Our crews fit ducts, studs and metal trim, and cut most of the sheet by hand on site.
We need one-handed snips for sheet metal, to be issued to every fitter and sold through our trade counters.

1. They must cut 1.2 mm cold-rolled steel sheet with at most 270 N of hand force at the middle of the grips, anywhere along the cutting edges.
2. One squeeze must cut at least 30 mm. The tool must follow gentle curves to one side, with the offcut moving out of the way.
3. Shut, the tool must be no longer than 285 mm, to suit our tool pouches. It must weigh no more than 450 g.
4. Fully open, it must measure no more than 120 mm over the grips at their mid-length, so that a normal hand can reach round it. Shut, it must leave at least 10 mm for the fingertips there.
5. It must open by itself after each cut. Closing it empty must take no more than 30 N at the middle of the grips.
6. It must lock shut for carrying, and the thumb of the hand that holds it must be able to release it.
7. If the jaws meet something that they can't cut, at any point along the edges, a squeeze of 350 N at the middle of the grips must not bend or break anything.
8. The fitter must be able to take up wear between the blades on site with common metric hand tools.
9. The tool will be used with gloves, in dust, and kept in damp vans. The hand must not slide forward onto the jaws.
10. It must hang from a 3 mm hook or cord, and the hanging point must stand a tug of 50 N.
11. We need 200,000 a year.

## Design

**How much leverage the sheet asks for**

I start with the force at the edges. Slanting shear takes about τt²/(2 tan α). With τ near 330 MPa and 1.2 mm sheet, edges that cross at 10 degrees take about 1350 N, and at 15 degrees about 890 N. Leverage is poorest at the tips, so I want the steeper crossing there. Two convex edges of 225 mm radius give about 10 degrees near the throat and 15 at the tips.

Plain snips with one pivot are the simplest answer. At the full 285 mm, with 38 mm edges ending 54 mm from the bolt, mid-grip lies about 170 mm behind the bolt. The tips then need 890 × 54/170 = 283 N, which is over the limit. Edges of only 30 mm would bring that down to about 230 N, but that leaves no slack in the length or the cut.

I choose two lever stages. The handles turn about their own joined noses, 24 mm behind the blade bolt. They press on the blades' tangs through two pins, 32.5 mm behind the handle pivot and 13 mm to either side at half opening. The blades turn 0.55 to 0.59 degrees for each degree of the handles. With the hand 120 mm from the handle pivot, the gain is 120/(20 × 0.55) = 10.9 at 20 mm from the blade bolt and 120/(54 × 0.59) = 3.8 at the tips. The hand force at the tips is about 237 N before friction.

The pins' place is a compromise. At 20 mm behind the pivot the handles would have to swing about 38 degrees, and the tool would open to some 124 mm at mid-grip. At 45 mm the tips would take over 260 N before friction. At 32.5 mm the swing is 30 degrees and the open span 108 mm.

**Jaws that stay together while they cut**

The blades need a 6 mm jaw, a thicker hub and a wide eye on a cranked tang. Flat plate can't give those thicknesses, so I drop forge both in O1 tool steel, with 5 degrees of draft and 1 mm of stock on the running faces. They are milled and drilled, the far one is tapped, and both are hardened and tempered to 57 HRC. Induction draws the tangs back to about 45 HRC, from the crank to the eye, and the blades are then ground. At 60 HRC throughout, the edges would keep longer, but they would chip more easily on something hard, and a hard drop could snap a tang.

Each edge has a 78 degree land 1.3 mm high, just more than the sheet's thickness, with a bevel behind it. Each jaw's face is ground to stand 0.1 mm proud at its tip, so the edges press on each other as they cross. The far jaw falls away at 15 degrees behind a narrow land to let the offcut pass.

The far jaw is also slimmer, so it is the weaker one. A 350 N squeeze puts about 1.32 kN on the tip. At the throat end of the edge this is 1.32 kN × 38 mm = 50 N·m on a section modulus of about 140 mm³, or some 360 MPa. Even doubled by the notch at the throat, that is well within the 1500 MPa or more that O1 bears at 57 HRC.

The blade bolt carries the cutting force plus the tang force. A 350 N squeeze on something hard at the throat puts about 6.2 kN on it. A plain M8 bolt would put its thread across the cutting plane. Instead a ground 8.47 mm shank crosses the plane and bears in both blades, at 6200/56 = 110 MPa in shear. Behind it an M8 x 1 thread screws into the far blade, and a thin nut jams against that blade. Bolt and nut both take a 13 mm spanner, and the shank leaves 0.5 mm of take-up for wear.

**Handles that carry their own stops**

The handles are channels folded from 1.5 mm C45 sheet in progressive dies, drilled in line, tempered and painted. Both are 16 mm wide. The lower nose steps in to 12.7 mm and sits between the upper cheeks, which are 13 mm apart. The hardest-worked section lies just ahead of the back, where there are only two cheeks about 16 mm high. The handle pivot carries about 1030 N, so the stress is 1030 × 28/128 = 225 MPa.

Each back begins 29 mm behind the pivot, which leaves the tangs' forged shoulders about 1 mm of room at full opening. I could stop the tool on those shoulders, but then forging tolerance would set the stroke. Both stops are therefore handle on handle. Closing ends when the cheeks' inner edges meet 38 to 44 mm behind the pivot, with the tips about 1.4 mm past each other. Opening ends when a spur on the upper handle meets the front edge of the lower one's step.

The tang pins are cold-headed shoulder rivets in C10C, case-hardened except at the ends to be riveted, and plated. Their shoulders seat on the far cheek, so riveting doesn't clamp the joint. The handle pivot is a headed bolt with a 6.28 mm plain shank, and its lock nut and washer seat on the shank's shoulder.

**Opening and locking**

A torsion spring of 2.5 mm wire sits round the handle pivot, inside the lower nose, with a leg in each channel. At 32 N·mm a degree it is wound 14 degrees when open and 44 when shut. That is 448/120 = 3.7 N and 1408/120 = 11.7 N at mid-grip. The wire reaches about 1020 MPa inside the coil, so I don't preload it further.

The latch is a 1.5 mm plated steel plate on the upper tang pin. It hooks a 3.5 mm neck in the lower one. The spring draws the neck behind a lip, a slight squeeze frees it, and the thumb swings the latch back. A wave washer's friction parks it. A closed eye at the latch's end would lock the linkage at part opening, so that end is open and ramped, and any squeeze throws it off.

**Grips**

Each grip is a hard polypropylene core with a soft TPE skin as a second shot. Flutes hollow the thick parts and key the skin. The core presses onto its channel, and barbs on the cheeks snap into a window. A horn on each grip keeps the hand off the jaws. The lower core is moulded round the foot of a polypropylene hanging loop.

I buy the M8 x 1 jam nut, the M5 lock nut and washer, and the M6 wave washer.

**Putting it together**

The far blade goes into the lower handle and its pin is riveted. The spring, near blade, blade bolt and jam nut follow, with the bolt set to a slight drag. The upper handle goes on against the spring, then the pivot bolt, washer and lock nut. Wave washer, latch and latch pin come next, and the finished grips are pushed on last.

**Check against the brief**

1. Hand force: to be tested. At the worst place, the tips, the sheet takes 237 N and the spring 12 N. That leaves about 20 N for friction and blade drag, which is tight. If they take more, the tang pins must move nearer the handle pivot.
2. Cut: met, about 35 mm of rated sheet against 30, which stops some 3 mm short of the throat of the 38 mm edges. Curves and offcut: to be tested.
3. Length and mass: met, about 258 of 285 mm and 400 of 450 g.
4. Reach and finger room: met, 108 mm (at most 120) and 12 mm (at least 10) at mid-length. The butts open to 140 mm, and the forefinger has only about 9 mm.
5. Closing force: met by estimate, about 18 N of 30 at most with blade drag. Opening by itself: to be tested. The spring gives under 4 N when fully open, so dirty or dry blades may open sluggishly. In that case the spring needs more preload, and stronger wire to bear it.
6. Lock: met in layout, as the latch holds the handles where the tips just meet. Thumb release: reach and feel in gloves to be tested; if thumbs fall short, the latch needs a longer tail.
7. 350 N squeeze: to be tested. The stresses worked out above leave room, but something hard may still chip the edges. A hard drop is a risk too, which the softer tangs lessen but don't rule out. Before release, squeezes on hardened wire and drops onto concrete must throw no steel that could cut a hand or hit an eye. If they do, the jaws must be tempered below 57 HRC. The softer temper may cost some edge life.
8. Wear: met, with two 13 mm spanners.
9. Gloves, dust and damp: to be tested. The ground blades are bare and rely on oil; should they rust in a damp trial, they must be plated. Sliding forward: met in layout, by horns about 18 and 12 mm above the grips' backs.
10. Hanging: the eye passes over 4 mm, so a 3 mm hook fits. The tug isn't shown yet. 50 N stresses the loop to about 15 MPa, half of what PP bears, but the sharp 0.6 mm nicks in its sides may double that. Work this out and tug it; if it tears, the nicks must go.
11. Volume: every made piece has a process suited to 200,000 a year.

One doubt remains. When rated sheet is cut with the outer half of the jaws, side force may part the blades by an estimated 0.1 mm or so. The cutting test must watch for burrs there; any would call for stiffer jaws.

design.py (build123d, millimetres) builds the pieces and their assembly, and ends with product, the parts list, where each made piece names the folder of its shop programs. Its other words: bodies: what moves as one, the first standing still; joins: how the copies of a body hold; joints: a tree, each at 0 in the pose drawn; holds_by: the pair that keeps a setting, or hand, or load; flexible: thin and springy; stops: copies that meet at the end of a range; loops: pins that close a linkage; springs: their two ends; order: each copy with the way it comes from, and how far; show: about six seconds of the product at work; stands: false if it is held, hung or bolted down; set: formed after fitting; yearly: how many are made in a year; spec: the ratings, loads, sizes and flows of such a product.

FILE: design.py
"""Compound-leverage aviation snips, half open, with their latch across both tang pins."""
import math
from functools import cache

from build123d import *


# Pieces lie flat: x toward the butts, z across the tool. Outlines are lists of corners (x, y, radius).

# Linkage, from the handle pivot. A hand at mid-grip gains 11 to 1 at 20 from the blade bolt, 4 to 1 at the tips
BOLT_X = -24
PIN_X, PIN_Y = 32.5, 13
SHUT, OPEN = -14, 16  # swing of the handles from half open
TILT, HEIGHT = 9, 31
PIN_HOLE, PIN_PLAY, END_PLAY = 6.4, 0.12, 0.3
PIN_D = PIN_HOLE - PIN_PLAY
PIN_TAIL, RIVET_HOLE = 5, 5.1  # the pivot bolt's M5 thread, and the tang pins' ends before riveting
BOLT_THREAD = 8  # M8 x 1, tapped in the far blade
# The blade bolt's ground shank crosses the cutting plane and bears in the ground bores of both blades
BOLT_HOLE, BOLT_PLAY, PILOT_DEPTH = 8.5, 0.03, 4
BOLT_D = BOLT_HOLE - BOLT_PLAY
PITCH = {PIN_TAIL: 0.8, BOLT_THREAD: 1}

# Blades, from the blade bolt: z = 0 is the cutting face, the tang sweeps toward +y
BLADE, PARTING, DRAFT, EDGE_R, STOCK = 6, 1, 5, 0.9, 1
SEAT_R, NEAR_HUB, FAR_HUB = 6.5, 6.4, 8  # machined seats under the bolt's head and its jam nut
CRANK_WAY, CRANK_FROM, CRANK_TO, CRANK_R = 36, 22, 30, 6  # brings both tangs into one plane
FACE_TO = 21  # the ground face ends here, and runs out into the crank without a notch
# The bolt is set to no play. Each jaw's face is ground to stand proud at its tip, so the edges press as they cross
SET, SET_FROM, SET_L = 0.1, -19, 27
TAPER_WAY, TAPER_FROM, TAPER = 23, -18, 5  # the jaws thin toward their tips
EDGE_ANGLE, BEVEL_Z = 78, 1.3  # a blunt land, higher than the sheet is thick
LAND_TILT = 20  # the land is ground with the blade rolled about its edge
NEAR_BEVEL, THROAT_R = 46, 2.5  # the wide bevel behind it
FAR_BEVEL = 55  # steeper, to leave the slimmer jaw strong
NEAR_EDGE = [(-16, -1), (-54, -4.7)]
FAR_EDGE = [(-16, 3), (-54, -1.6)]
SWEEP_R = 225  # both edges are convex, so they cross at 10 degrees near the throat and 15 at the tips
EYE = (PIN_X - BOLT_X, PIN_Y)
BOSS_R, BOSS_PLAY = 5.2, 0.2  # bosses on each eye fill its channel
EYE_RIM = [(62.5, 5, 5.5), (62.5, 19.5, 5.5), (49.4, 18.3, 1.5)]
HEEL = [(7, -20.5, 5), (14.5, -11, 3), (13, -1, 20)]
NEAR_BLADE = [(-57.5, -4.9, 1.5), (-37, -19, 60), (-6, -18.5, 40), *HEEL, (12.5, 11.5, 7), (29, 16, 25), *EYE_RIM,
              (48.5, 24.5, 2), (15.5, 30, 30), (-4.5, 19.5, 20), (-11.5, 0.2, 3), (-35, -1, 200)]
FAR_BLADE = [(-54.5, -0.9, 1.3), (-54, -5.7, 1.5), (-37, -15, 50), (-6, -10, 5), (-0.5, -20, 6), *HEEL, (19, 17, 12),
             (30, 17, 10), *EYE_RIM, (48.3, 27, 2), (21, 32, 16), (-3, 17, 20), (-10, 4.5, 3), (-35, 2.4, 200)]
RELIEF, RELIEF_R = 15, 14  # the far jaw falls away behind a narrow land, to let the offcut pass
LAND = [(-23, -2.5), (-54, -4.2)]
DIMPLE, DIMPLE_D, DIMPLE_DEPTH = (33.5, 22.5), 8, 0.4

# Handles, from the handle pivot: x along the back, y outward. Both are one width; the lower nose steps in to fit the upper
SPLAY, SHEET, BEND_R, WIDTH = 6, 1.5, 2.5, 16
NOSE_W = WIDTH - 2 * SHEET - END_PLAY
BOSS_Z = WIDTH / 2 - SHEET - BOSS_PLAY
BACK_X, BACK_Y = 29, 18.5  # each back begins clear of its tang's forged shoulder, even when fully open
CHEEK_Y = BACK_Y - SHEET - BEND_R
CURL_X, CURL = 15, 60  # a cheek's outer edge enters the bend here, and runs so many degrees round it
STEP_WAY, STEP_AT, STEP_ANGLE = 52, 9, 30
SEAM, SEAM_W = (BACK_X + 4, 58), 2  # a slit along the upper back
UPPER_NOSE = [(-8.5, 9.5, 8.5), (-8.5, -7, 7.5), (3, -9, 6), (14, 1, 10)]
LOWER_NOSE = [(6.3, 14, 1), (2, 8.5, 1), (-8, 7, 7), (-8, -8, 7.5), (4, -8, 8), (14, 0.2, 2), (21, 1, 10)]
SHUT_STOP = (38, 44)
# Opening stop: a spur under the upper far cheek's nose meets the front edge of the lower one's step
SPUR, SPUR_R = [(-10.5, -9, 8), (-6.5, -15, 3)], (1, 1.8)
TAIL = [(65, 5.7, 40), (103, 11.5, 20), (110, 11.7, 0.2)]
UPPER_END, LOWER_END, END_Y = 155, 135, 12.6  # inside the grips
BARB, BARB_L, BARB_PLAY, WINDOW_H = 0.7, 6, 0.3, 4  # on each cheek's edge, to keep the grip on

# An eye at its end would lock the linkage, so the end is open, with ramps by which any squeeze throws it off the pin
LATCH = [(-7, 7, 6.9), (-7, -5, 3), (-4.5, -7.5, 3), (-2.5, -13.5, 6), (2.5, -16.6, 1.8), (2.5, -21.2, 1.8), (-0.5, -21.2, 1.5),
         (-2.1, -19.8, 0.8), (-3.2, -21, 0.8), (1.8, -25.2, 1.8), (1.8, -27.75, 1.7), (-3.5, -27.75, 3), (-6.4, -29.6, 1),
         (1.8, -36.6, 5), (8.5, -29.5, 10), (7, 7, 6.9)]
LATCH_T = 1.5
LATCH_PARK, LATCH_SHUT = 85.4, 7
LATCHED = {"squeeze": -11.5, "latch": 4.5}  # the spring has drawn the catch pin behind the notch's lip
WAVE_GAP = 0.7  # under the latch
LATCH_Z = WIDTH / 2 + WAVE_GAP

# Bolts and pins, from under the head
PIN_HEAD = [(4.75, 0, 0), (4.75, 1.5, 0.3), (3, 3, 0.3), (0, 3, 0)]
PIVOT_HEAD = [(6, 0, 0), (6, 1.5, 0.5), (3.5, 3.5, 0.6), (0, 3.5, 0)]
HEAD_SOCKET = (4, 2.5)  # across flats and depth, for a 4 mm hexagon key
BOLT_AF, BOLT_HEAD, HEX_CHAMFER, HEX_INSET = 13, 5, 30, 0.3  # for a 13 mm spanner
PIP_D, PIP_DEPTH = 3.5, 0.3  # in the middle of the hexagon head
BOLT_L, THREAD_L, POINT, TAKE_UP = 20, 9, 0.5, 0.5  # the blade bolt can be screwed in further as the blades wear
BOLT_SHANK = NEAR_HUB + PILOT_DEPTH - PITCH[BOLT_THREAD] - TAKE_UP
PIVOT_SHANK = WIDTH + END_PLAY
PIN_Z = LATCH_Z + LATCH_T
PIN_SHANK = PIN_Z + WIDTH / 2 - SHEET
RIVET_D, RIVET_H, RIVET_R = 7.5, 2, 1.2  # the tang pins' riveted ends
NECK_D, NECK_PLAY = 3.5, 0.5  # where the latch hooks the catch pin
NUT_H, LOCK_AF, LOCK_H, LOCK_RING = 4, 8, 4.7, 1.5  # M8 jam nut and M5 lock nut
NUT_WASHER, WAVE_WASHER = (5.3, 10, 1), (6.4, 12, 0.5)  # bore, outside, thickness

# Return spring, 32 N mm a degree: 4 N at mid-grip when open, 12 N when shut, at 1020 MPa inside the coil
WIRE, COIL_R, COIL_PITCH, TOE_IN = 2.5, 9, 2.6, 13
COILS = 2.5 + TOE_IN / 180
COIL_X = COIL_R - (WIRE + PIN_HOLE) / 2  # its legs draw the coil back against the pivot bolt
THIGH, ANKLE, FOOT_X, LEG_R = 33, (52, 10), 130, 5
LEG_Z = COILS * COIL_PITCH / 2
PRELOAD = 30  # degrees, when half open

# Grips, placed as their handles. Sections: belly point, back point, half width, radius of the back
UPPER_GRIP = [((74, 4.2), (59, 22.5), 11.5, 10.5), ((84, 5.5), (77, 25.5), 11.5, 11), ((98, 7), (97, 27.5), 11.5, 11),
              ((118, 7.7), (118, 28), 11.5, 11), ((138, 8.2), (139, 26), 11.5, 11), ((156, 8.5), (158, 26), 11, 10.5),
              ((177.5, 10.5), (180, 25.5), 10.5, 10)]
LOWER_GRIP = [((72, 4), (59, 21.5), 11.5, 9), ((86, 6.3), (80, 23), 11.5, 9), ((105, 8.8), (104, 23.5), 11.5, 9),
              ((122, 8.8), (121, 24), 11.5, 9), ((136, 9.3), (134, 25), 11.5, 9), ((152, 13), (149, 27.5), 11, 9),
              ((170, 19), (167.5, 33), 10.5, 8)]
CROWN, CROWN_R, BELLY_R, BUTT_R = 0.3, 50, 3.3, 3
COLLAR, COLLAR_R, COLLAR_PROUD = 2.7, 0.9, 0.4
GROOVE_W, GROOVE_DEPTH = 0.7, 0.4  # behind each collar
GRIP_DRAFT, END_R = 1, 200
# Guard horns: y, front x, rear x, half width
UPPER_HORN = [(18, 65.5, 82, 7.5), (31, 66.5, 78.5, 6.5), (42.5, 67, 75, 5)]
LOWER_HORN = [(16, 63.5, 78, 7.5), (27, 63.5, 73, 5.5), (34.3, 63.5, 70.5, 4)]
HORN_R, HORN_BLEND = 2.2, 5
SLOT, SLOT_W = [(160.5, 13), (169.5, 14.5)], 4
# The hanging loop is a hard moulding; the core is moulded round its foot, and through a window in it
LOOP = [(138, 11, 0.6), (152, 7, 25), (161, 7.5, 10), (167.5, 10, 1.5), (166.3, 16, 6), (167, 19.5, 0.6), (165.3, 20.5, 1),
        (165, 28.3, 3), (138, 21.3, 1.5)]
LOOP_EYE = [(148, 11, 0.4), (157.5, 10, 8), (165, 11.5, 1.8), (163.7, 16.3, 2)]
LOOP_WINDOW, LOOP_WINDOW_W = [(143, 15.8), (160, 21.8)], 4
LOOP_W, LOOP_R, NICK, NICK_W = 7, 0.5, (159, 9), 0.6
# Areas of the soft skins
UPPER_PAD = [(62, 47, 0), (73, 39.5, 6), (74, 23, 25), (84, 9.5, 3), (92, 9.5, 1.5), (96, 15, 2), (119, 18.5, 100), (147, 17, 2),
             (154.5, 12.5, 1.5), (158, 16.5, 2), (170.5, 19.5, 2.5), (174.5, 14.5, 1), (177, 21, 8), (171.5, 48, 0)]
UPPER_STRIP = [(89, 0, 0), (98.5, 10, 1.5), (120, 13.5, 100), (146, 12, 2), (160, 0, 0)]
LOWER_PAD = [(59, 40, 0), (62, 23, 5), (69, 17, 10), (77, 9, 2), (102, 13, 100), (137, 13.3, 40), (165, 22, 2), (163, 40, 0)]
# Under its skin each core follows the grip and its horn; cross flutes hollow out its thick parts and key the skin
SKIN, HORN_SKIN = 1.5, 2
FLUTE_W, FLUTE_PITCH, FLUTE_Y = 2.5, 5, 20.6
UPPER_FLUTES, LOWER_FLUTES = (84.5, 19, 3), (139, 6, 10)  # first x, count, web left in the middle
HORN_SLOT = [(68.7, 23), (67.9, 26.5)]  # through the lower horn's core
HORN_KEY = [((69.3, 20.8), (79, 20.8), 3), ((68.8, 54), (80, 54), 4)]  # hollows the upper horn: point, point, width
FEED, FEED_L, FEED_W = (126, 15.5), 16, 7  # joins strip and pad on the far side
UPPER_FAR, LOWER_FAR = -1, 1  # the side that the barbs' window opens to
GRIP_TIGHT, POCKET_DRAFT, RIB_Y, RIB_W = 0.1, 0.6, 13.7, 1.2


def turned(x, y, angle):
    """A point turned about the origin."""
    return tuple(Vector(x, y).rotate(Axis.Z, angle))[:2]


def blade_swing(squeeze):
    """How far blade turns on blade for a swing of the handles."""
    y = turned(PIN_X, PIN_Y, squeeze / 2)[1]
    return 2 * math.degrees(math.asin(y / math.hypot(*EYE)) - math.atan2(PIN_Y, EYE[0]))


HANDLE_PIN = turned(PIN_X, PIN_Y, -SPLAY)
STOP_LAND = [(*turned(x, 0, -SPLAY - SHUT / 2), 10) for x in SHUT_STOP]
SPUR_NOSE = [UPPER_NOSE[0], *SPUR, *((*turned(x, -y, -2 * SPLAY - OPEN), r) for (x, y, _), r in zip(LOWER_NOSE, SPUR_R)),
             *UPPER_NOSE[2:]]
LEG = [*((COIL_X + x, y) for x, y in (turned(along, COIL_R, -TOE_IN) for along in (0, THIGH))),
       turned(*ANKLE, SPLAY), turned(FOOT_X, BACK_Y - SHEET - WIRE / 2, SPLAY)]


def upright(way, at=0):
    """The upright plane whose x points that way and starts so far out."""
    return Plane(turned(at, 0, way), x_dir=turned(1, 0, way), z_dir=turned(0, -1, way))


def between(a, b):
    """The upright plane whose x runs from point a toward point b."""
    way = Vector(b) - Vector(a)
    return Plane(a, x_dir=way, z_dir=way.cross(Vector(0, 0, 1)))


def outline(corners):
    with BuildSketch() as sketch:
        with BuildLine():
            FilletPolyline([c[:2] for c in corners], radius=[c[2] for c in corners], close=True)
        make_face()
    return sketch.face()


def drafted(face, half, angle):
    """A face drawn out to both sides of z = 0, with draft."""
    with BuildPart() as part:
        extrude(face, amount=half, dir=(0, 0, 1))
        draft(part.faces().filter_by(Axis.Z, reverse=True), Plane.XY, angle)
        mirror(about=Plane.XY)
    return part.part


def slot(ends, width):
    with BuildSketch() as sketch:
        SlotArc(Edge.make_line(*ends), width)
    return sketch.face()


def forging(corners, hub):
    """A blade as forged, with stock on the cutting face, the bosses and the seat."""
    tang = BLADE / 2
    with BuildPart() as part:
        with Locations((0, 0, PARTING)):
            add(drafted(outline(corners), BLADE, DRAFT))
        with BuildSketch(upright(CRANK_WAY)):
            add(outline([(-80, -STOCK, 0), (CRANK_FROM + 2 * STOCK, -STOCK, CRANK_R), (CRANK_TO, -tang, CRANK_R), (80, -tang, 0),
                         (80, tang, 0), (CRANK_TO, tang, CRANK_R), (CRANK_FROM, BLADE, CRANK_R), (-80, BLADE, 0)]))
        extrude(amount=60, both=True, mode=Mode.INTERSECT)
        with BuildSketch(upright(TAPER_WAY, TAPER_FROM)), Locations((0, BLADE)):
            Rectangle(60, BLADE, rotation=TAPER, align=(Align.MAX, Align.MIN))
        extrude(amount=60, both=True, mode=Mode.SUBTRACT)
        flanks = part.faces().filter_by(lambda face: abs(face.normal_at().Z) < 0.2)
        fillet(flanks.edges() & (part.faces() - flanks).edges(), EDGE_R)
        for side in (1, -1):
            with BuildSketch(Plane.XY.offset(side * (tang - EDGE_R))), Locations(EYE):
                Circle(BOSS_R)
            extrude(amount=side * (BOSS_Z + STOCK - tang + EDGE_R), taper=DRAFT)
        with BuildSketch(Plane.XY.offset(BLADE)):
            Circle(SEAT_R)
        extrude(amount=hub + STOCK - BLADE, taper=DRAFT)
        fillet(part.edges(Select.LAST).sort_by(Axis.Z)[0], hub - BLADE)
    return part.part


def sweep_axis(line):
    """The axis of the convex arc from a line's throat to its tip."""
    throat, tip = map(Vector, line)
    middle, chord = (throat + tip) / 2, tip - throat
    return Axis(middle + chord.normalized().rotate(Axis.Z, 90) * math.sqrt(SWEEP_R ** 2 - chord.length ** 2 / 4), (0, 0, 1))


def furrow(line, r, z, slope, top):
    """A flank that rises from an arc along a jaw at height z, and turns round at the throat with radius r."""
    axis, throat = sweep_axis(line), Vector(line[0])
    across = (axis.position - throat).normalized()
    centre, run = throat - across * r, 1 / math.tan(math.radians(slope))
    with BuildPart() as part:
        with BuildSketch(Plane(centre, x_dir=across, z_dir=across.rotate(Axis.Z, -90))) as profile:
            Polygon((0, z - STOCK), (r - STOCK * run, z - STOCK), (r + top * run, z + top), (0, z + top), align=None)
        revolve(axis=axis, revolution_arc=15)
        revolve(profile.sketch, Axis(centre, (0, 0, r)), 180)
    return part.part


def jaw_relief():
    return furrow(LAND, -RELIEF_R, 0, RELIEF, BLADE / 2)


def near_forging():
    return forging(NEAR_BLADE, NEAR_HUB)


def far_forging():
    with BuildPart() as part:
        add(forging(FAR_BLADE, FAR_HUB))
        add(jaw_relief(), mode=Mode.SUBTRACT)
        with BuildSketch(Plane.XY.offset(-BLADE / 2)), Locations(DIMPLE):
            Circle(DIMPLE_D / 2)
        extrude(amount=DIMPLE_DEPTH, taper=45, mode=Mode.SUBTRACT)
    return part.part


def blade(forged, edge, bevel, hub):
    """A forging with its faces machined, its eye reamed and its edge ground."""
    with BuildPart() as part:
        add(forged)
        with BuildSketch(upright(CRANK_WAY)):
            add(outline([(SET_FROM - 2 * SET_L, -2 * SET, 0), (SET_FROM, 0, 0), (FACE_TO + CRANK_R, 0, CRANK_R),
                         (FACE_TO + CRANK_R, -2 * BLADE, 0), (SET_FROM - 2 * SET_L, -2 * BLADE, 0)]))
        extrude(amount=60, both=True, mode=Mode.SUBTRACT)
        with Locations((*EYE, BOSS_Z + STOCK), (*EYE, -BOSS_Z - STOCK), (0, 0, hub + STOCK)):
            Cylinder(SEAT_R, 2 * STOCK, mode=Mode.SUBTRACT)
        with Locations(EYE):
            Hole(PIN_HOLE / 2)
        land = furrow(edge, THROAT_R, 0, EDGE_ANGLE - LAND_TILT, BLADE)
        add(land.rotate(Axis(Edge.make_line(*edge)), LAND_TILT), mode=Mode.SUBTRACT)
        add(furrow(edge, THROAT_R, BEVEL_Z, bevel, 2 * BLADE), mode=Mode.SUBTRACT)
    return part.part


def make_near_blade():
    with BuildPart() as part:
        add(blade(near_forging(), NEAR_EDGE, NEAR_BEVEL, NEAR_HUB))
        Hole(BOLT_HOLE / 2)
    return part.part


def make_far_blade():
    with BuildPart() as part:
        add(blade(far_forging(), FAR_EDGE, FAR_BEVEL, FAR_HUB))
        with Locations(Rot(180, 0, 0)):
            CounterBoreHole(BOLT_THREAD / 2, BOLT_HOLE / 2, PILOT_DEPTH)
    return part.part


def cheek(nose, end):
    x, y, r = TAIL[-1]
    barb = [(x, y - BARB, r), (x + BARB_L, y + (END_Y - y) * BARB_L / (end - x), SHEET)]
    return [(CURL_X, CHEEK_Y, 0), *nose, *STOP_LAND, *TAIL, *barb, (end, END_Y, SHEET), (end, CHEEK_Y, 0)]


def half_back(end):
    """Half of a channel's back, with its bend."""
    bend = Plane.YZ.shift_origin((0, CHEEK_Y, WIDTH / 2 - SHEET - BEND_R)).offset(CURL_X)
    with BuildPart() as part:
        with BuildSketch(bend):
            Circle(BEND_R + SHEET)
            Circle(BEND_R, mode=Mode.SUBTRACT)
            Rectangle(WIDTH, WIDTH, align=Align.MIN, mode=Mode.INTERSECT)
        extrude(amount=end - CURL_X)
        with BuildSketch(bend, mode=Mode.PRIVATE) as scrap:
            Rectangle(WIDTH / 2, WIDTH, align=(Align.MIN, Align.CENTER))
        add(Solid.extrude_linear_with_rotation(scrap.sketch.face(), bend.origin, (BACK_X - CURL_X, 0, 0), -CURL), mode=Mode.SUBTRACT)
        with Locations((BACK_X, BACK_Y - SHEET)):
            Box(end - BACK_X, SHEET, bend.origin.Z, align=Align.MIN)
    return part.part


def make_upper_handle():
    with BuildPart() as part:
        add(half_back(UPPER_END))
        mirror(about=Plane.XY)
        for side, nose in ((1, UPPER_NOSE), (-1, SPUR_NOSE)):
            extrude(Pos(0, 0, side * WIDTH / 2) * outline(cheek(nose, UPPER_END)), SHEET, dir=(0, 0, -side))
        extrude(Plane.XZ.offset(-BACK_Y) * slot([(x, 0) for x in SEAM], SEAM_W), SHEET, both=True, mode=Mode.SUBTRACT)
        Hole(PIN_HOLE / 2)
        with Locations(HANDLE_PIN):  # the near cheek takes a tang pin's shank, the far one its riveted end
            CounterBoreHole(RIVET_HOLE / 2, PIN_HOLE / 2, SHEET)
    return part.part


def make_lower_handle():
    low, high, outer_r = NOSE_W / 2, WIDTH / 2, BEND_R + SHEET
    short, long = (r * math.tan(math.radians(STEP_ANGLE / 2)) for r in (BEND_R, outer_r))
    run = (high - low) / math.tan(math.radians(STEP_ANGLE))
    with BuildPart() as part:
        with BuildSketch(upright(STEP_WAY, STEP_AT)):
            add(outline([(-LOWER_END, low, 0), (short, low, BEND_R), (short + run, high, outer_r), (LOWER_END, high, 0),
                         (LOWER_END, high - SHEET, 0), (long + run, high - SHEET, BEND_R),
                         (long, low - SHEET, outer_r), (-LOWER_END, low - SHEET, 0)]))
        extrude(amount=LOWER_END, both=True)
        extrude(outline(cheek(LOWER_NOSE, LOWER_END)), amount=WIDTH, mode=Mode.INTERSECT)
        add(half_back(LOWER_END))
        mirror(about=Plane.XY)
        Hole(PIN_HOLE / 2)
        with Locations(Location(HANDLE_PIN, (180, 0, 0))):
            CounterBoreHole(RIVET_HOLE / 2, PIN_HOLE / 2, SHEET)
    return part.part


def make_latch():
    with BuildPart() as part:
        extrude(outline(LATCH), amount=LATCH_T, dir=(0, 0, 1))
        Hole(PIN_HOLE / 2)
    return part.part


def shoulder_pin(head, shank, tail_d, tail):
    with BuildPart() as part:
        with BuildSketch(Plane.XZ):
            add(outline([(0, 0, 0), *head]))
            Rectangle(PIN_D / 2, shank, align=(Align.MIN, Align.MAX))
            Rectangle(tail_d / 2, shank + tail, align=(Align.MIN, Align.MAX))
        revolve(axis=Axis.Z)
    return part.part


def make_latch_pin():
    """A shoulder rivet. Its end fills the far cheek and holds it to the shoulder, so the joint stays free"""
    with BuildPart() as part:
        add(shoulder_pin(PIN_HEAD, PIN_SHANK, RIVET_HOLE, SHEET))
        with Locations((0, 0, -PIN_SHANK - SHEET - RIVET_H / 2)):
            Cylinder(RIVET_D / 2, RIVET_H)
        fillet(part.edges().sort_by(Axis.Z)[0], RIVET_R)
    return part.part


def neck_groove():
    return Pos(0, 0, -LATCH_T - NECK_PLAY) * washer(NECK_D, 2 * PIN_D, LATCH_T + 2 * NECK_PLAY)


def make_catch_pin():
    """The same rivet, with a neck for the latch."""
    with BuildPart() as part:
        add(make_latch_pin())
        add(neck_groove(), mode=Mode.SUBTRACT)
    return part.part


def make_pivot_bolt():
    """Its plain shank runs through all four cheeks, and the nut seats on its shoulder"""
    with BuildPart() as part:
        add(shoulder_pin(PIVOT_HEAD, PIVOT_SHANK, PIN_TAIL, THREAD_L))
        chamfer(part.edges().sort_by(Axis.Z)[0], POINT)
        with BuildSketch(part.faces().sort_by(Axis.Z)[-1]):
            RegularPolygon(HEAD_SOCKET[0] / 2, 6, major_radius=False)
        extrude(amount=-HEAD_SOCKET[1], mode=Mode.SUBTRACT)
    return part.part

def hexagon(flats, height, nut=True):
    """A hexagon with chamfered corners: on top for a head, at both ends for a nut."""
    r = flats / 2 - HEX_INSET
    drop = 2 * math.tan(math.radians(HEX_CHAMFER))
    with BuildPart() as part:
        with BuildSketch():
            RegularPolygon(flats / 2, 6, major_radius=False)
        extrude(amount=height)
        with BuildSketch(Plane.XZ):
            Polygon((0, 0), (r, 0), (r + 2, drop if nut else 0), (r + 2, height - drop), (r, height), (0, height), align=None)
        revolve(axis=Axis.Z, mode=Mode.INTERSECT)
    return part.part

def make_blade_bolt():
    with BuildPart() as part:
        add(hexagon(BOLT_AF, BOLT_HEAD, nut=False))
        for diameter, length in ((BOLT_D, BOLT_SHANK), (BOLT_THREAD, BOLT_L)):
            Cylinder(diameter / 2, length, align=(Align.CENTER, Align.CENTER, Align.MAX))
        chamfer(part.edges().sort_by(Axis.Z)[0], POINT)
        with BuildSketch(Plane.XY.offset(BOLT_HEAD)):
            Circle(PIP_D / 2)
        extrude(amount=-PIP_DEPTH, taper=45, mode=Mode.SUBTRACT)
    return part.part


def make_blade_nut():
    with BuildPart() as part:
        add(hexagon(BOLT_AF, NUT_H))
        Hole(BOLT_THREAD / 2)
    return part.part


def make_lock_nut():
    with BuildPart() as part:
        add(hexagon(LOCK_AF, LOCK_H))
        extrude(part.faces().sort_by(Axis.Z)[-1], amount=LOCK_RING, taper=20)
        Hole(PIN_TAIL / 2)
    return part.part


def washer(bore, outside, thickness):
    with BuildPart() as part:
        Cylinder(outside / 2, thickness, align=(Align.CENTER, Align.CENTER, Align.MIN))
        Hole(bore / 2)
    return part.part


def make_nut_washer():
    return washer(*NUT_WASHER)


def make_wave_washer():
    # Its waves press on cheek and latch; it is drawn flat
    return washer(*WAVE_WASHER)


def make_return_spring():
    """Closing winds it up. Each leg passes inside a tang's eye and presses on the channel's back behind it."""
    with BuildPart() as part:
        with BuildLine() as wire:
            coil = Helix(COIL_PITCH, 2 * LEG_Z, COIL_R, lefthand=True, mode=Mode.PRIVATE)
            add(Pos(COIL_X, 0, -LEG_Z) * Rot(0, 0, TOE_IN - 90) * coil)
            for side in (1, -1):
                FilletPolyline([(x, side * y, side * LEG_Z) for x, y in LEG], radius=LEG_R)
        path = wire.wire()
        with BuildSketch(Plane(path @ 0, z_dir=path % 0)):
            Circle(WIRE / 2)
        sweep(path=path)
    return part.part


def section(belly, back, half, r, grow=0):
    """A grip's cross-section: a slightly crowned belly, flat sides and a round back."""
    w, h, low = half + grow, math.dist(belly, back) + grow, CROWN - grow
    side = [(low, w, BELLY_R + grow), (h, w, r + grow)]
    return between(belly, back) * outline([(-grow, 0, CROWN_R), *((x, -y, r) for x, y, r in side), *side[::-1]])


def end_crown(row, offset):
    """A large drum that gives an end face its draft."""
    with BuildPart() as part, Locations(between(*row[:2]).offset(offset)):
        Cylinder(END_R, 2 * END_R, rotation=(0, 90, 90))
    return part.part


def horn(rows, skin=0):
    with BuildPart() as part:
        for y, front, rear, half in rows:
            with BuildSketch(Plane.XZ.offset(skin - y)), Locations(((front + rear) / 2, 0)):
                Ellipse(half - skin, (rear - front) / 2 - skin, rotation=-90)
        loft()
    return part.part


def barb_window(far):
    """Both barbs snap into it; it opens to the far side"""
    x, y, _ = TAIL[-1]
    with BuildPart() as part:
        with BuildSketch(Plane.XY.offset(-far * (WIDTH / 2 + BARB))), Locations((x - BARB_PLAY, y - BARB - BARB_PLAY)):
            Rectangle(BARB_L, WINDOW_H, align=Align.MIN)
        extrude(amount=far * (WIDTH + BARB_L), taper=-POCKET_DRAFT)
    return part.part


def grip(rows, horn_rows, far):
    """A grip's outer form: body, guard horn, and a collar with a groove behind it."""
    with BuildPart() as part:
        loft([section(*row) for row in rows])
        add(end_crown(rows[-1], -END_R - 0.1), mode=Mode.INTERSECT)
        fillet(part.faces().filter_by(GeomType.CYLINDER).edges(), BUTT_R)
        with BuildPart() as guard:
            add(horn(horn_rows))
            fillet(guard.faces().sort_by(Axis.Y)[-1].edges(), HORN_R)
        fillet(part.edges(Select.NEW), HORN_BLEND)
        extrude(section(*rows[0], grow=-GROOVE_DEPTH), COLLAR, dir=(-1, 0, 0))
        with BuildPart() as collar:
            extrude(Pos(-GROOVE_W, 0) * section(*rows[0], grow=COLLAR_PROUD), 2 * COLLAR, dir=(-1, 0, 0))
            add(end_crown(rows[0], END_R - COLLAR), mode=Mode.INTERSECT)
            fillet(collar.edges().filter_by(Axis.X, reverse=True), COLLAR_R)
        add(barb_window(far), mode=Mode.SUBTRACT)
    return part.part


@cache
def upper_grip():
    with BuildPart() as part:
        add(grip(UPPER_GRIP, UPPER_HORN, UPPER_FAR))
        add(drafted(slot(SLOT, SLOT_W), WIDTH, -GRIP_DRAFT), mode=Mode.SUBTRACT)
    return part.part


@cache
def lower_grip():
    return grip(LOWER_GRIP, LOWER_HORN, LOWER_FAR)


@cache
def make_hanging_loop():
    with BuildPart() as part:
        with BuildSketch(mode=Mode.PRIVATE) as ring:
            add(outline(LOOP))
            add([outline(LOOP_EYE), slot(LOOP_WINDOW, LOOP_WINDOW_W)], mode=Mode.SUBTRACT)
        add(drafted(ring.face(), LOOP_W / 2, GRIP_DRAFT))
        fillet([edge for side in part.faces().filter_by(Axis.Z) for edge in side.outer_wire().edges()], LOOP_R)
        with Locations((*NICK, LOOP_W / 2), (*NICK, -LOOP_W / 2)):
            Box(NICK_W, LOOP_W / 2, 2 * NICK_W, mode=Mode.SUBTRACT)
    return part.part


def horn_key():
    with BuildPart() as part:
        for a, b, width in HORN_KEY:
            with BuildSketch(between(a, b)):
                RectangleRounded(math.dist(a, b), width, 1.2, align=(Align.MIN, Align.CENTER))
        loft()
    return part.part


def bed(rows, horn_rows, flutes, end):
    """A core's form under its skin. Behind the handle's end the flutes run deeper."""
    first, count, web = flutes
    places = [first + n * FLUTE_PITCH for n in range(count)]
    with BuildPart() as part:
        loft([section(*row, grow=-SKIN) for row in rows])
        add(horn(horn_rows, HORN_SKIN))
        with BuildPart(mode=Mode.SUBTRACT):
            with BuildSketch(Plane.XY.offset(web / 2)), Locations([(x, END_Y if x > end else FLUTE_Y) for x in places]):
                SlotOverall(2 * WIDTH, FLUTE_W, rotation=90, align=(Align.MIN, Align.CENTER))
            extrude(amount=WIDTH, taper=-GRIP_DRAFT)
            mirror(about=Plane.XY)
    return part.part


@cache
def upper_zone():
    """Where the second shot may run: pad, strip and feed outside the core's bed."""
    with BuildPart() as part:
        add([drafted(outline(area), WIDTH, -GRIP_DRAFT) for area in (UPPER_PAD, UPPER_STRIP)])
        with Locations(FEED):
            Box(FEED_L, FEED_W, WIDTH, align=(Align.CENTER, Align.CENTER, Align.MAX))
        add(bed(UPPER_GRIP, UPPER_HORN, UPPER_FLUTES, UPPER_END), mode=Mode.SUBTRACT)
    return part.part


@cache
def lower_zone():
    with BuildPart() as part:
        add(drafted(outline(LOWER_PAD), WIDTH, -GRIP_DRAFT))
        add(bed(LOWER_GRIP, LOWER_HORN, LOWER_FLUTES, LOWER_END), mode=Mode.SUBTRACT)
        add(drafted(slot(HORN_SLOT, FLUTE_W), WIDTH / 2, -GRIP_DRAFT))
    return part.part


def pocket(end):
    """A channel's pocket: it wedges on the back and the edges, and a rib on each drafted side pinches the cheek."""
    top, half, r = BACK_Y - GRIP_TIGHT, WIDTH / 2 - GRIP_TIGHT, BEND_R + SHEET - GRIP_TIGHT
    with BuildPart() as part:
        for x, y, *_ in (STOP_LAND[-1], *TAIL, (end, END_Y)):
            low, w = y + GRIP_TIGHT, half + (end - x) * math.tan(math.radians(POCKET_DRAFT))
            with BuildSketch(Plane.YZ.offset(x)):
                add(outline([(low, -w, 0), (top, -w, r), (top, w, r), (low, w, 0)]))
        loft(ruled=True)
        with Locations((end, RIB_Y, half + RIB_W), (end, RIB_Y, -half - RIB_W)):
            Box(2 * end, RIB_W, 2 * RIB_W, rotation=(0, 0, POCKET_DRAFT), mode=Mode.SUBTRACT)
    return part.part


def make_upper_grip_core():
    with BuildPart() as part:
        add(upper_grip())
        add([upper_zone(), horn_key(), pocket(UPPER_END)], mode=Mode.SUBTRACT)
    return part.part


def make_upper_grip_skin():
    with BuildPart() as part:
        add(upper_grip())
        add(upper_zone() + horn_key(), mode=Mode.INTERSECT)
    return part.part


def make_lower_grip_core():
    with BuildPart() as part:
        add(lower_grip())
        add([lower_zone(), pocket(LOWER_END), make_hanging_loop()], mode=Mode.SUBTRACT)
    return part.part


def make_lower_grip_skin():
    with BuildPart() as part:
        add(lower_grip())
        add(lower_zone(), mode=Mode.INTERSECT)
    return part.part


TOOL = Pos(0, 0, HEIGHT) * Rot(90, 0, TILT)
OVER = Rot(180, 0, 0)
UPPER, LOWER = TOOL * Rot(0, 0, SPLAY), TOOL * OVER * Rot(0, 0, SPLAY)
NUT_SEAT = TOOL * Pos(0, 0, -PIVOT_SHANK / 2) * OVER
BLADE_SWING = [round(blade_swing(squeeze), 2) for squeeze in (SHUT, OPEN)]
TANG_SWING = [round((squeeze - blade_swing(squeeze)) / 2, 2) for squeeze in (SHUT, OPEN)]  # of a tang in its handle
ACROSS = [0, -1, 0]
FRONT, BEHIND = {"from": ACROSS, "travel": 40}, {"from": [0, 1, 0], "travel": 20}
UNLATCHED = {"type": "hinge", "axis": ACROSS, "after": {"latch": LATCH_PARK}}


def place(x, y, z=0):
    return list((TOOL * Pos(x, y, z)).position)


def heading(angle, length=1):
    x, z = turned(length, 0, TILT + angle)
    return [x, 0, z]


def bolt_thread(male, start, end):
    return [{"male": male, "d": BOLT_THREAD, "pitch": PITCH[BOLT_THREAD], "from": [0, 0, start], "to": [0, 0, end]}]


if __name__ == "__main__":
    assembly = Compound(children=[
        TOOL * Pos(BOLT_X, 0) * make_near_blade(),  # Near blade-1
        TOOL * Pos(BOLT_X, 0) * OVER * make_far_blade(),  # Far blade-1
        TOOL * Pos(BOLT_X, 0, NEAR_HUB) * make_blade_bolt(),  # Blade bolt-1
        TOOL * Pos(BOLT_X, 0, -FAR_HUB) * OVER * make_blade_nut(),  # Blade nut-1
        UPPER * make_upper_handle(),  # Upper handle-1
        LOWER * make_lower_handle(),  # Lower handle-1
        TOOL * make_return_spring(),  # Return spring-1
        TOOL * Pos(0, 0, PIVOT_SHANK / 2) * make_pivot_bolt(),  # Pivot bolt-1
        NUT_SEAT * make_nut_washer(),  # Nut washer-1
        NUT_SEAT * Pos(0, 0, NUT_WASHER[2]) * make_lock_nut(),  # Lock nut-1
        TOOL * Pos(PIN_X, PIN_Y, PIN_Z) * make_latch_pin(),  # Latch pin-1
        TOOL * Pos(PIN_X, -PIN_Y, PIN_Z) * make_catch_pin(),  # Catch pin-1
        TOOL * Pos(PIN_X, PIN_Y, LATCH_Z - WAVE_WASHER[2]) * make_wave_washer(),  # Wave washer-1
        TOOL * Pos(PIN_X, PIN_Y, LATCH_Z) * make_latch(),  # Latch-1
        UPPER * make_upper_grip_core(),  # Upper grip core-1
        UPPER * make_upper_grip_skin(),  # Upper grip skin-1
        LOWER * make_lower_grip_core(),  # Lower grip core-1
        LOWER * make_lower_grip_skin(),  # Lower grip skin-1
        LOWER * make_hanging_loop(),  # Hanging loop-1
    ])

product = {
    "name": "Aviation snips",
    "yearly": 200000,
    "pieces": {
        "Near blade": {"folder": "near_blade", "material": "tool steel O1", "finish": "steel"},
        "Far blade": {"folder": "far_blade", "material": "tool steel O1", "finish": "steel",
                      "threads": bolt_thread(False, PILOT_DEPTH, FAR_HUB)},
        "Blade bolt": {"folder": "blade_bolt", "material": "bolt steel 23MnB4", "finish": "blackened steel",
                       "threads": bolt_thread(True, -BOLT_SHANK, -BOLT_L)},
        "Upper handle": {"folder": "upper_handle", "material": "steel C45", "finish": "black paint"},
        "Lower handle": {"folder": "lower_handle", "material": "steel C45", "finish": "black paint"},
        "Return spring": {"folder": "return_spring", "material": "spring steel", "finish": "blackened steel", "flexible": True},
        "Pivot bolt": {"folder": "pivot_bolt", "material": "bolt steel 23MnB4", "finish": "blackened steel"},
        "Latch pin": {"folder": "latch_pin", "material": "cold-heading steel C10C", "finish": "chrome", "set": True},
        "Catch pin": {"folder": "catch_pin", "material": "cold-heading steel C10C", "finish": "chrome", "set": True},
        "Latch": {"folder": "latch", "material": "steel C45", "finish": "chrome"},
        "Upper grip core": {"folder": "upper_grip_core", "material": "PP", "finish": "#c0282f plastic"},
        "Lower grip core": {"folder": "lower_grip_core", "material": "PP", "finish": "#c0282f plastic"},
        "Upper grip skin": {"folder": "upper_grip_skin", "material": "TPE", "finish": "#2c2c2e plastic"},
        "Lower grip skin": {"folder": "lower_grip_skin", "material": "TPE", "finish": "#2c2c2e plastic"},
        "Hanging loop": {"folder": "hanging_loop", "material": "PP", "finish": "black plastic"},
        "Blade nut": {"bought": "ISO4035 M8x1"},
        "Lock nut": {"bought": "ISO7040 M5"},
        "Nut washer": {"bought": "ISO7089 M5"},
        "Wave washer": {"bought": "DIN137 M6"},
    },
    # The pivot bolt and the wave washer are free to turn; they are listed with the upper handle
    "bodies": {
        "lower handle": ["Lower handle-1", "Lower grip core-1", "Lower grip skin-1", "Hanging loop-1", "Catch pin-1"],
        "upper handle": ["Upper handle-1", "Upper grip core-1", "Upper grip skin-1", "Pivot bolt-1", "Nut washer-1", "Lock nut-1",
                         "Latch pin-1", "Wave washer-1"],
        "far blade": ["Far blade-1", "Blade bolt-1", "Blade nut-1"],
        "near blade": ["Near blade-1"],
        "latch": ["Latch-1"],
    },
    "joins": [
        ["Latch pin-1", "Upper handle-1", "stake"], ["Catch pin-1", "Lower handle-1", "stake"],
        ["Lower grip core-1", "Hanging loop-1", "overmould"],
        ["Upper grip skin-1", "Upper grip core-1", "overmould"], ["Lower grip skin-1", "Lower grip core-1", "overmould"],
        ["Upper grip core-1", "Upper handle-1", "press"], ["Lower grip core-1", "Lower handle-1", "press"],
        ["Upper grip core-1", "Upper handle-1", "snap"], ["Lower grip core-1", "Lower handle-1", "snap"],
    ],
    "joints": [
        {"name": "squeeze", "on": "lower handle", "moves": "upper handle", "at": place(0, 0), "range": [SHUT, OPEN], **UNLATCHED},
        {"name": "tang", "on": "lower handle", "moves": "far blade", "at": place(PIN_X, -PIN_Y), "range": TANG_SWING, **UNLATCHED},
        {"name": "cut", "on": "far blade", "moves": "near blade", "at": place(BOLT_X, 0), "range": BLADE_SWING, **UNLATCHED},
        # The latch is longer than the pins ever stand apart, so the catch pin is always its forward stop
        {"name": "latch", "type": "hinge", "on": "upper handle", "moves": "latch", "at": place(PIN_X, PIN_Y, LATCH_Z), "axis": ACROSS,
         "range": [0, LATCH_PARK], "holds_by": ["Wave washer-1", "Latch-1"]},
    ],
    "loops": [{"between": ["near blade", "upper handle"], "at": place(PIN_X, PIN_Y), "axis": ACROSS}],
    "stops": [
        {"joint": "squeeze", "at": SHUT, "between": ["Upper handle-1", "Lower handle-1"]},
        {"joint": "squeeze", "at": OPEN, "between": ["Upper handle-1", "Lower handle-1"]},
        {"joint": "latch", "at": 0, "between": ["Latch-1", "Catch pin-1"]},
        {"joint": "latch", "at": LATCH_PARK, "between": ["Latch-1", "Upper grip core-1"]},
    ],
    "springs": [{"copy": "Return spring-1", "from": ["lower handle", place(LEG[-1][0], -LEG[-1][1], -LEG_Z)],
                 "to": ["upper handle", place(*LEG[-1], LEG_Z)]}],
    "order": [
        {"put": ["Lower handle-1"]},
        {"put": ["Far blade-1"], "path": [heading(180 - SPLAY, 16), heading(-90 - SPLAY - STEP_WAY, 40)]},
        {"put": ["Catch pin-1"], **FRONT},
        # The spring goes in spread, and the upper handle winds it up; it is drawn as fitted
        {"put": ["Return spring-1"], "from": heading(90), "travel": 60},
        {"put": ["Near blade-1"], **FRONT},
        {"put": ["Blade bolt-1"], **FRONT},
        {"put": ["Blade nut-1"], **BEHIND},
        {"put": ["Upper handle-1"], "from": heading(90), "travel": 50},
        {"put": ["Pivot bolt-1"], **FRONT},
        {"put": ["Nut washer-1"], **BEHIND},
        {"put": ["Lock nut-1"], **BEHIND},
        {"put": ["Wave washer-1"], **FRONT},
        {"put": ["Latch-1"], "from": heading(0), "travel": 20},
        {"put": ["Latch pin-1"], **FRONT},
        # Each shot is moulded onto the one before, not put on
        {"group": "upper grip", "steps": [{"put": ["Upper grip core-1"]}, {"put": ["Upper grip skin-1"], **FRONT}]},
        {"put": ["@upper grip"], "from": heading(SPLAY), "travel": 100},
        {"group": "lower grip", "steps": [{"put": ["Hanging loop-1"]}, {"put": ["Lower grip core-1"], **FRONT},
                                          {"put": ["Lower grip skin-1"], **FRONT}]},
        {"put": ["@lower grip"], "from": heading(-SPLAY), "travel": 100},
    ],
    "show": [
        {"move": {"latch": LATCH_PARK}, "seconds": 0.8},
        {"move": {"squeeze": OPEN}, "seconds": 0.7},
        {"move": {"squeeze": SHUT}, "seconds": 1.2},
        {"move": {"squeeze": OPEN}, "seconds": 1},
        {"move": {"squeeze": SHUT}, "seconds": 1.2},
        {"move": {"latch": LATCH_SHUT}, "seconds": 0.8},
        {"move": LATCHED, "seconds": 0.3},
    ],
    "stands": False,
    "spec": {"size": [250, None, None], "grams": 400,
             "work": [{"drive": "squeeze", "by": "hand", "out": "cut", "travel": 17, "newtons": 60000}],
             "loads": [{"joint": "squeeze", "newtons": 350}]},
}
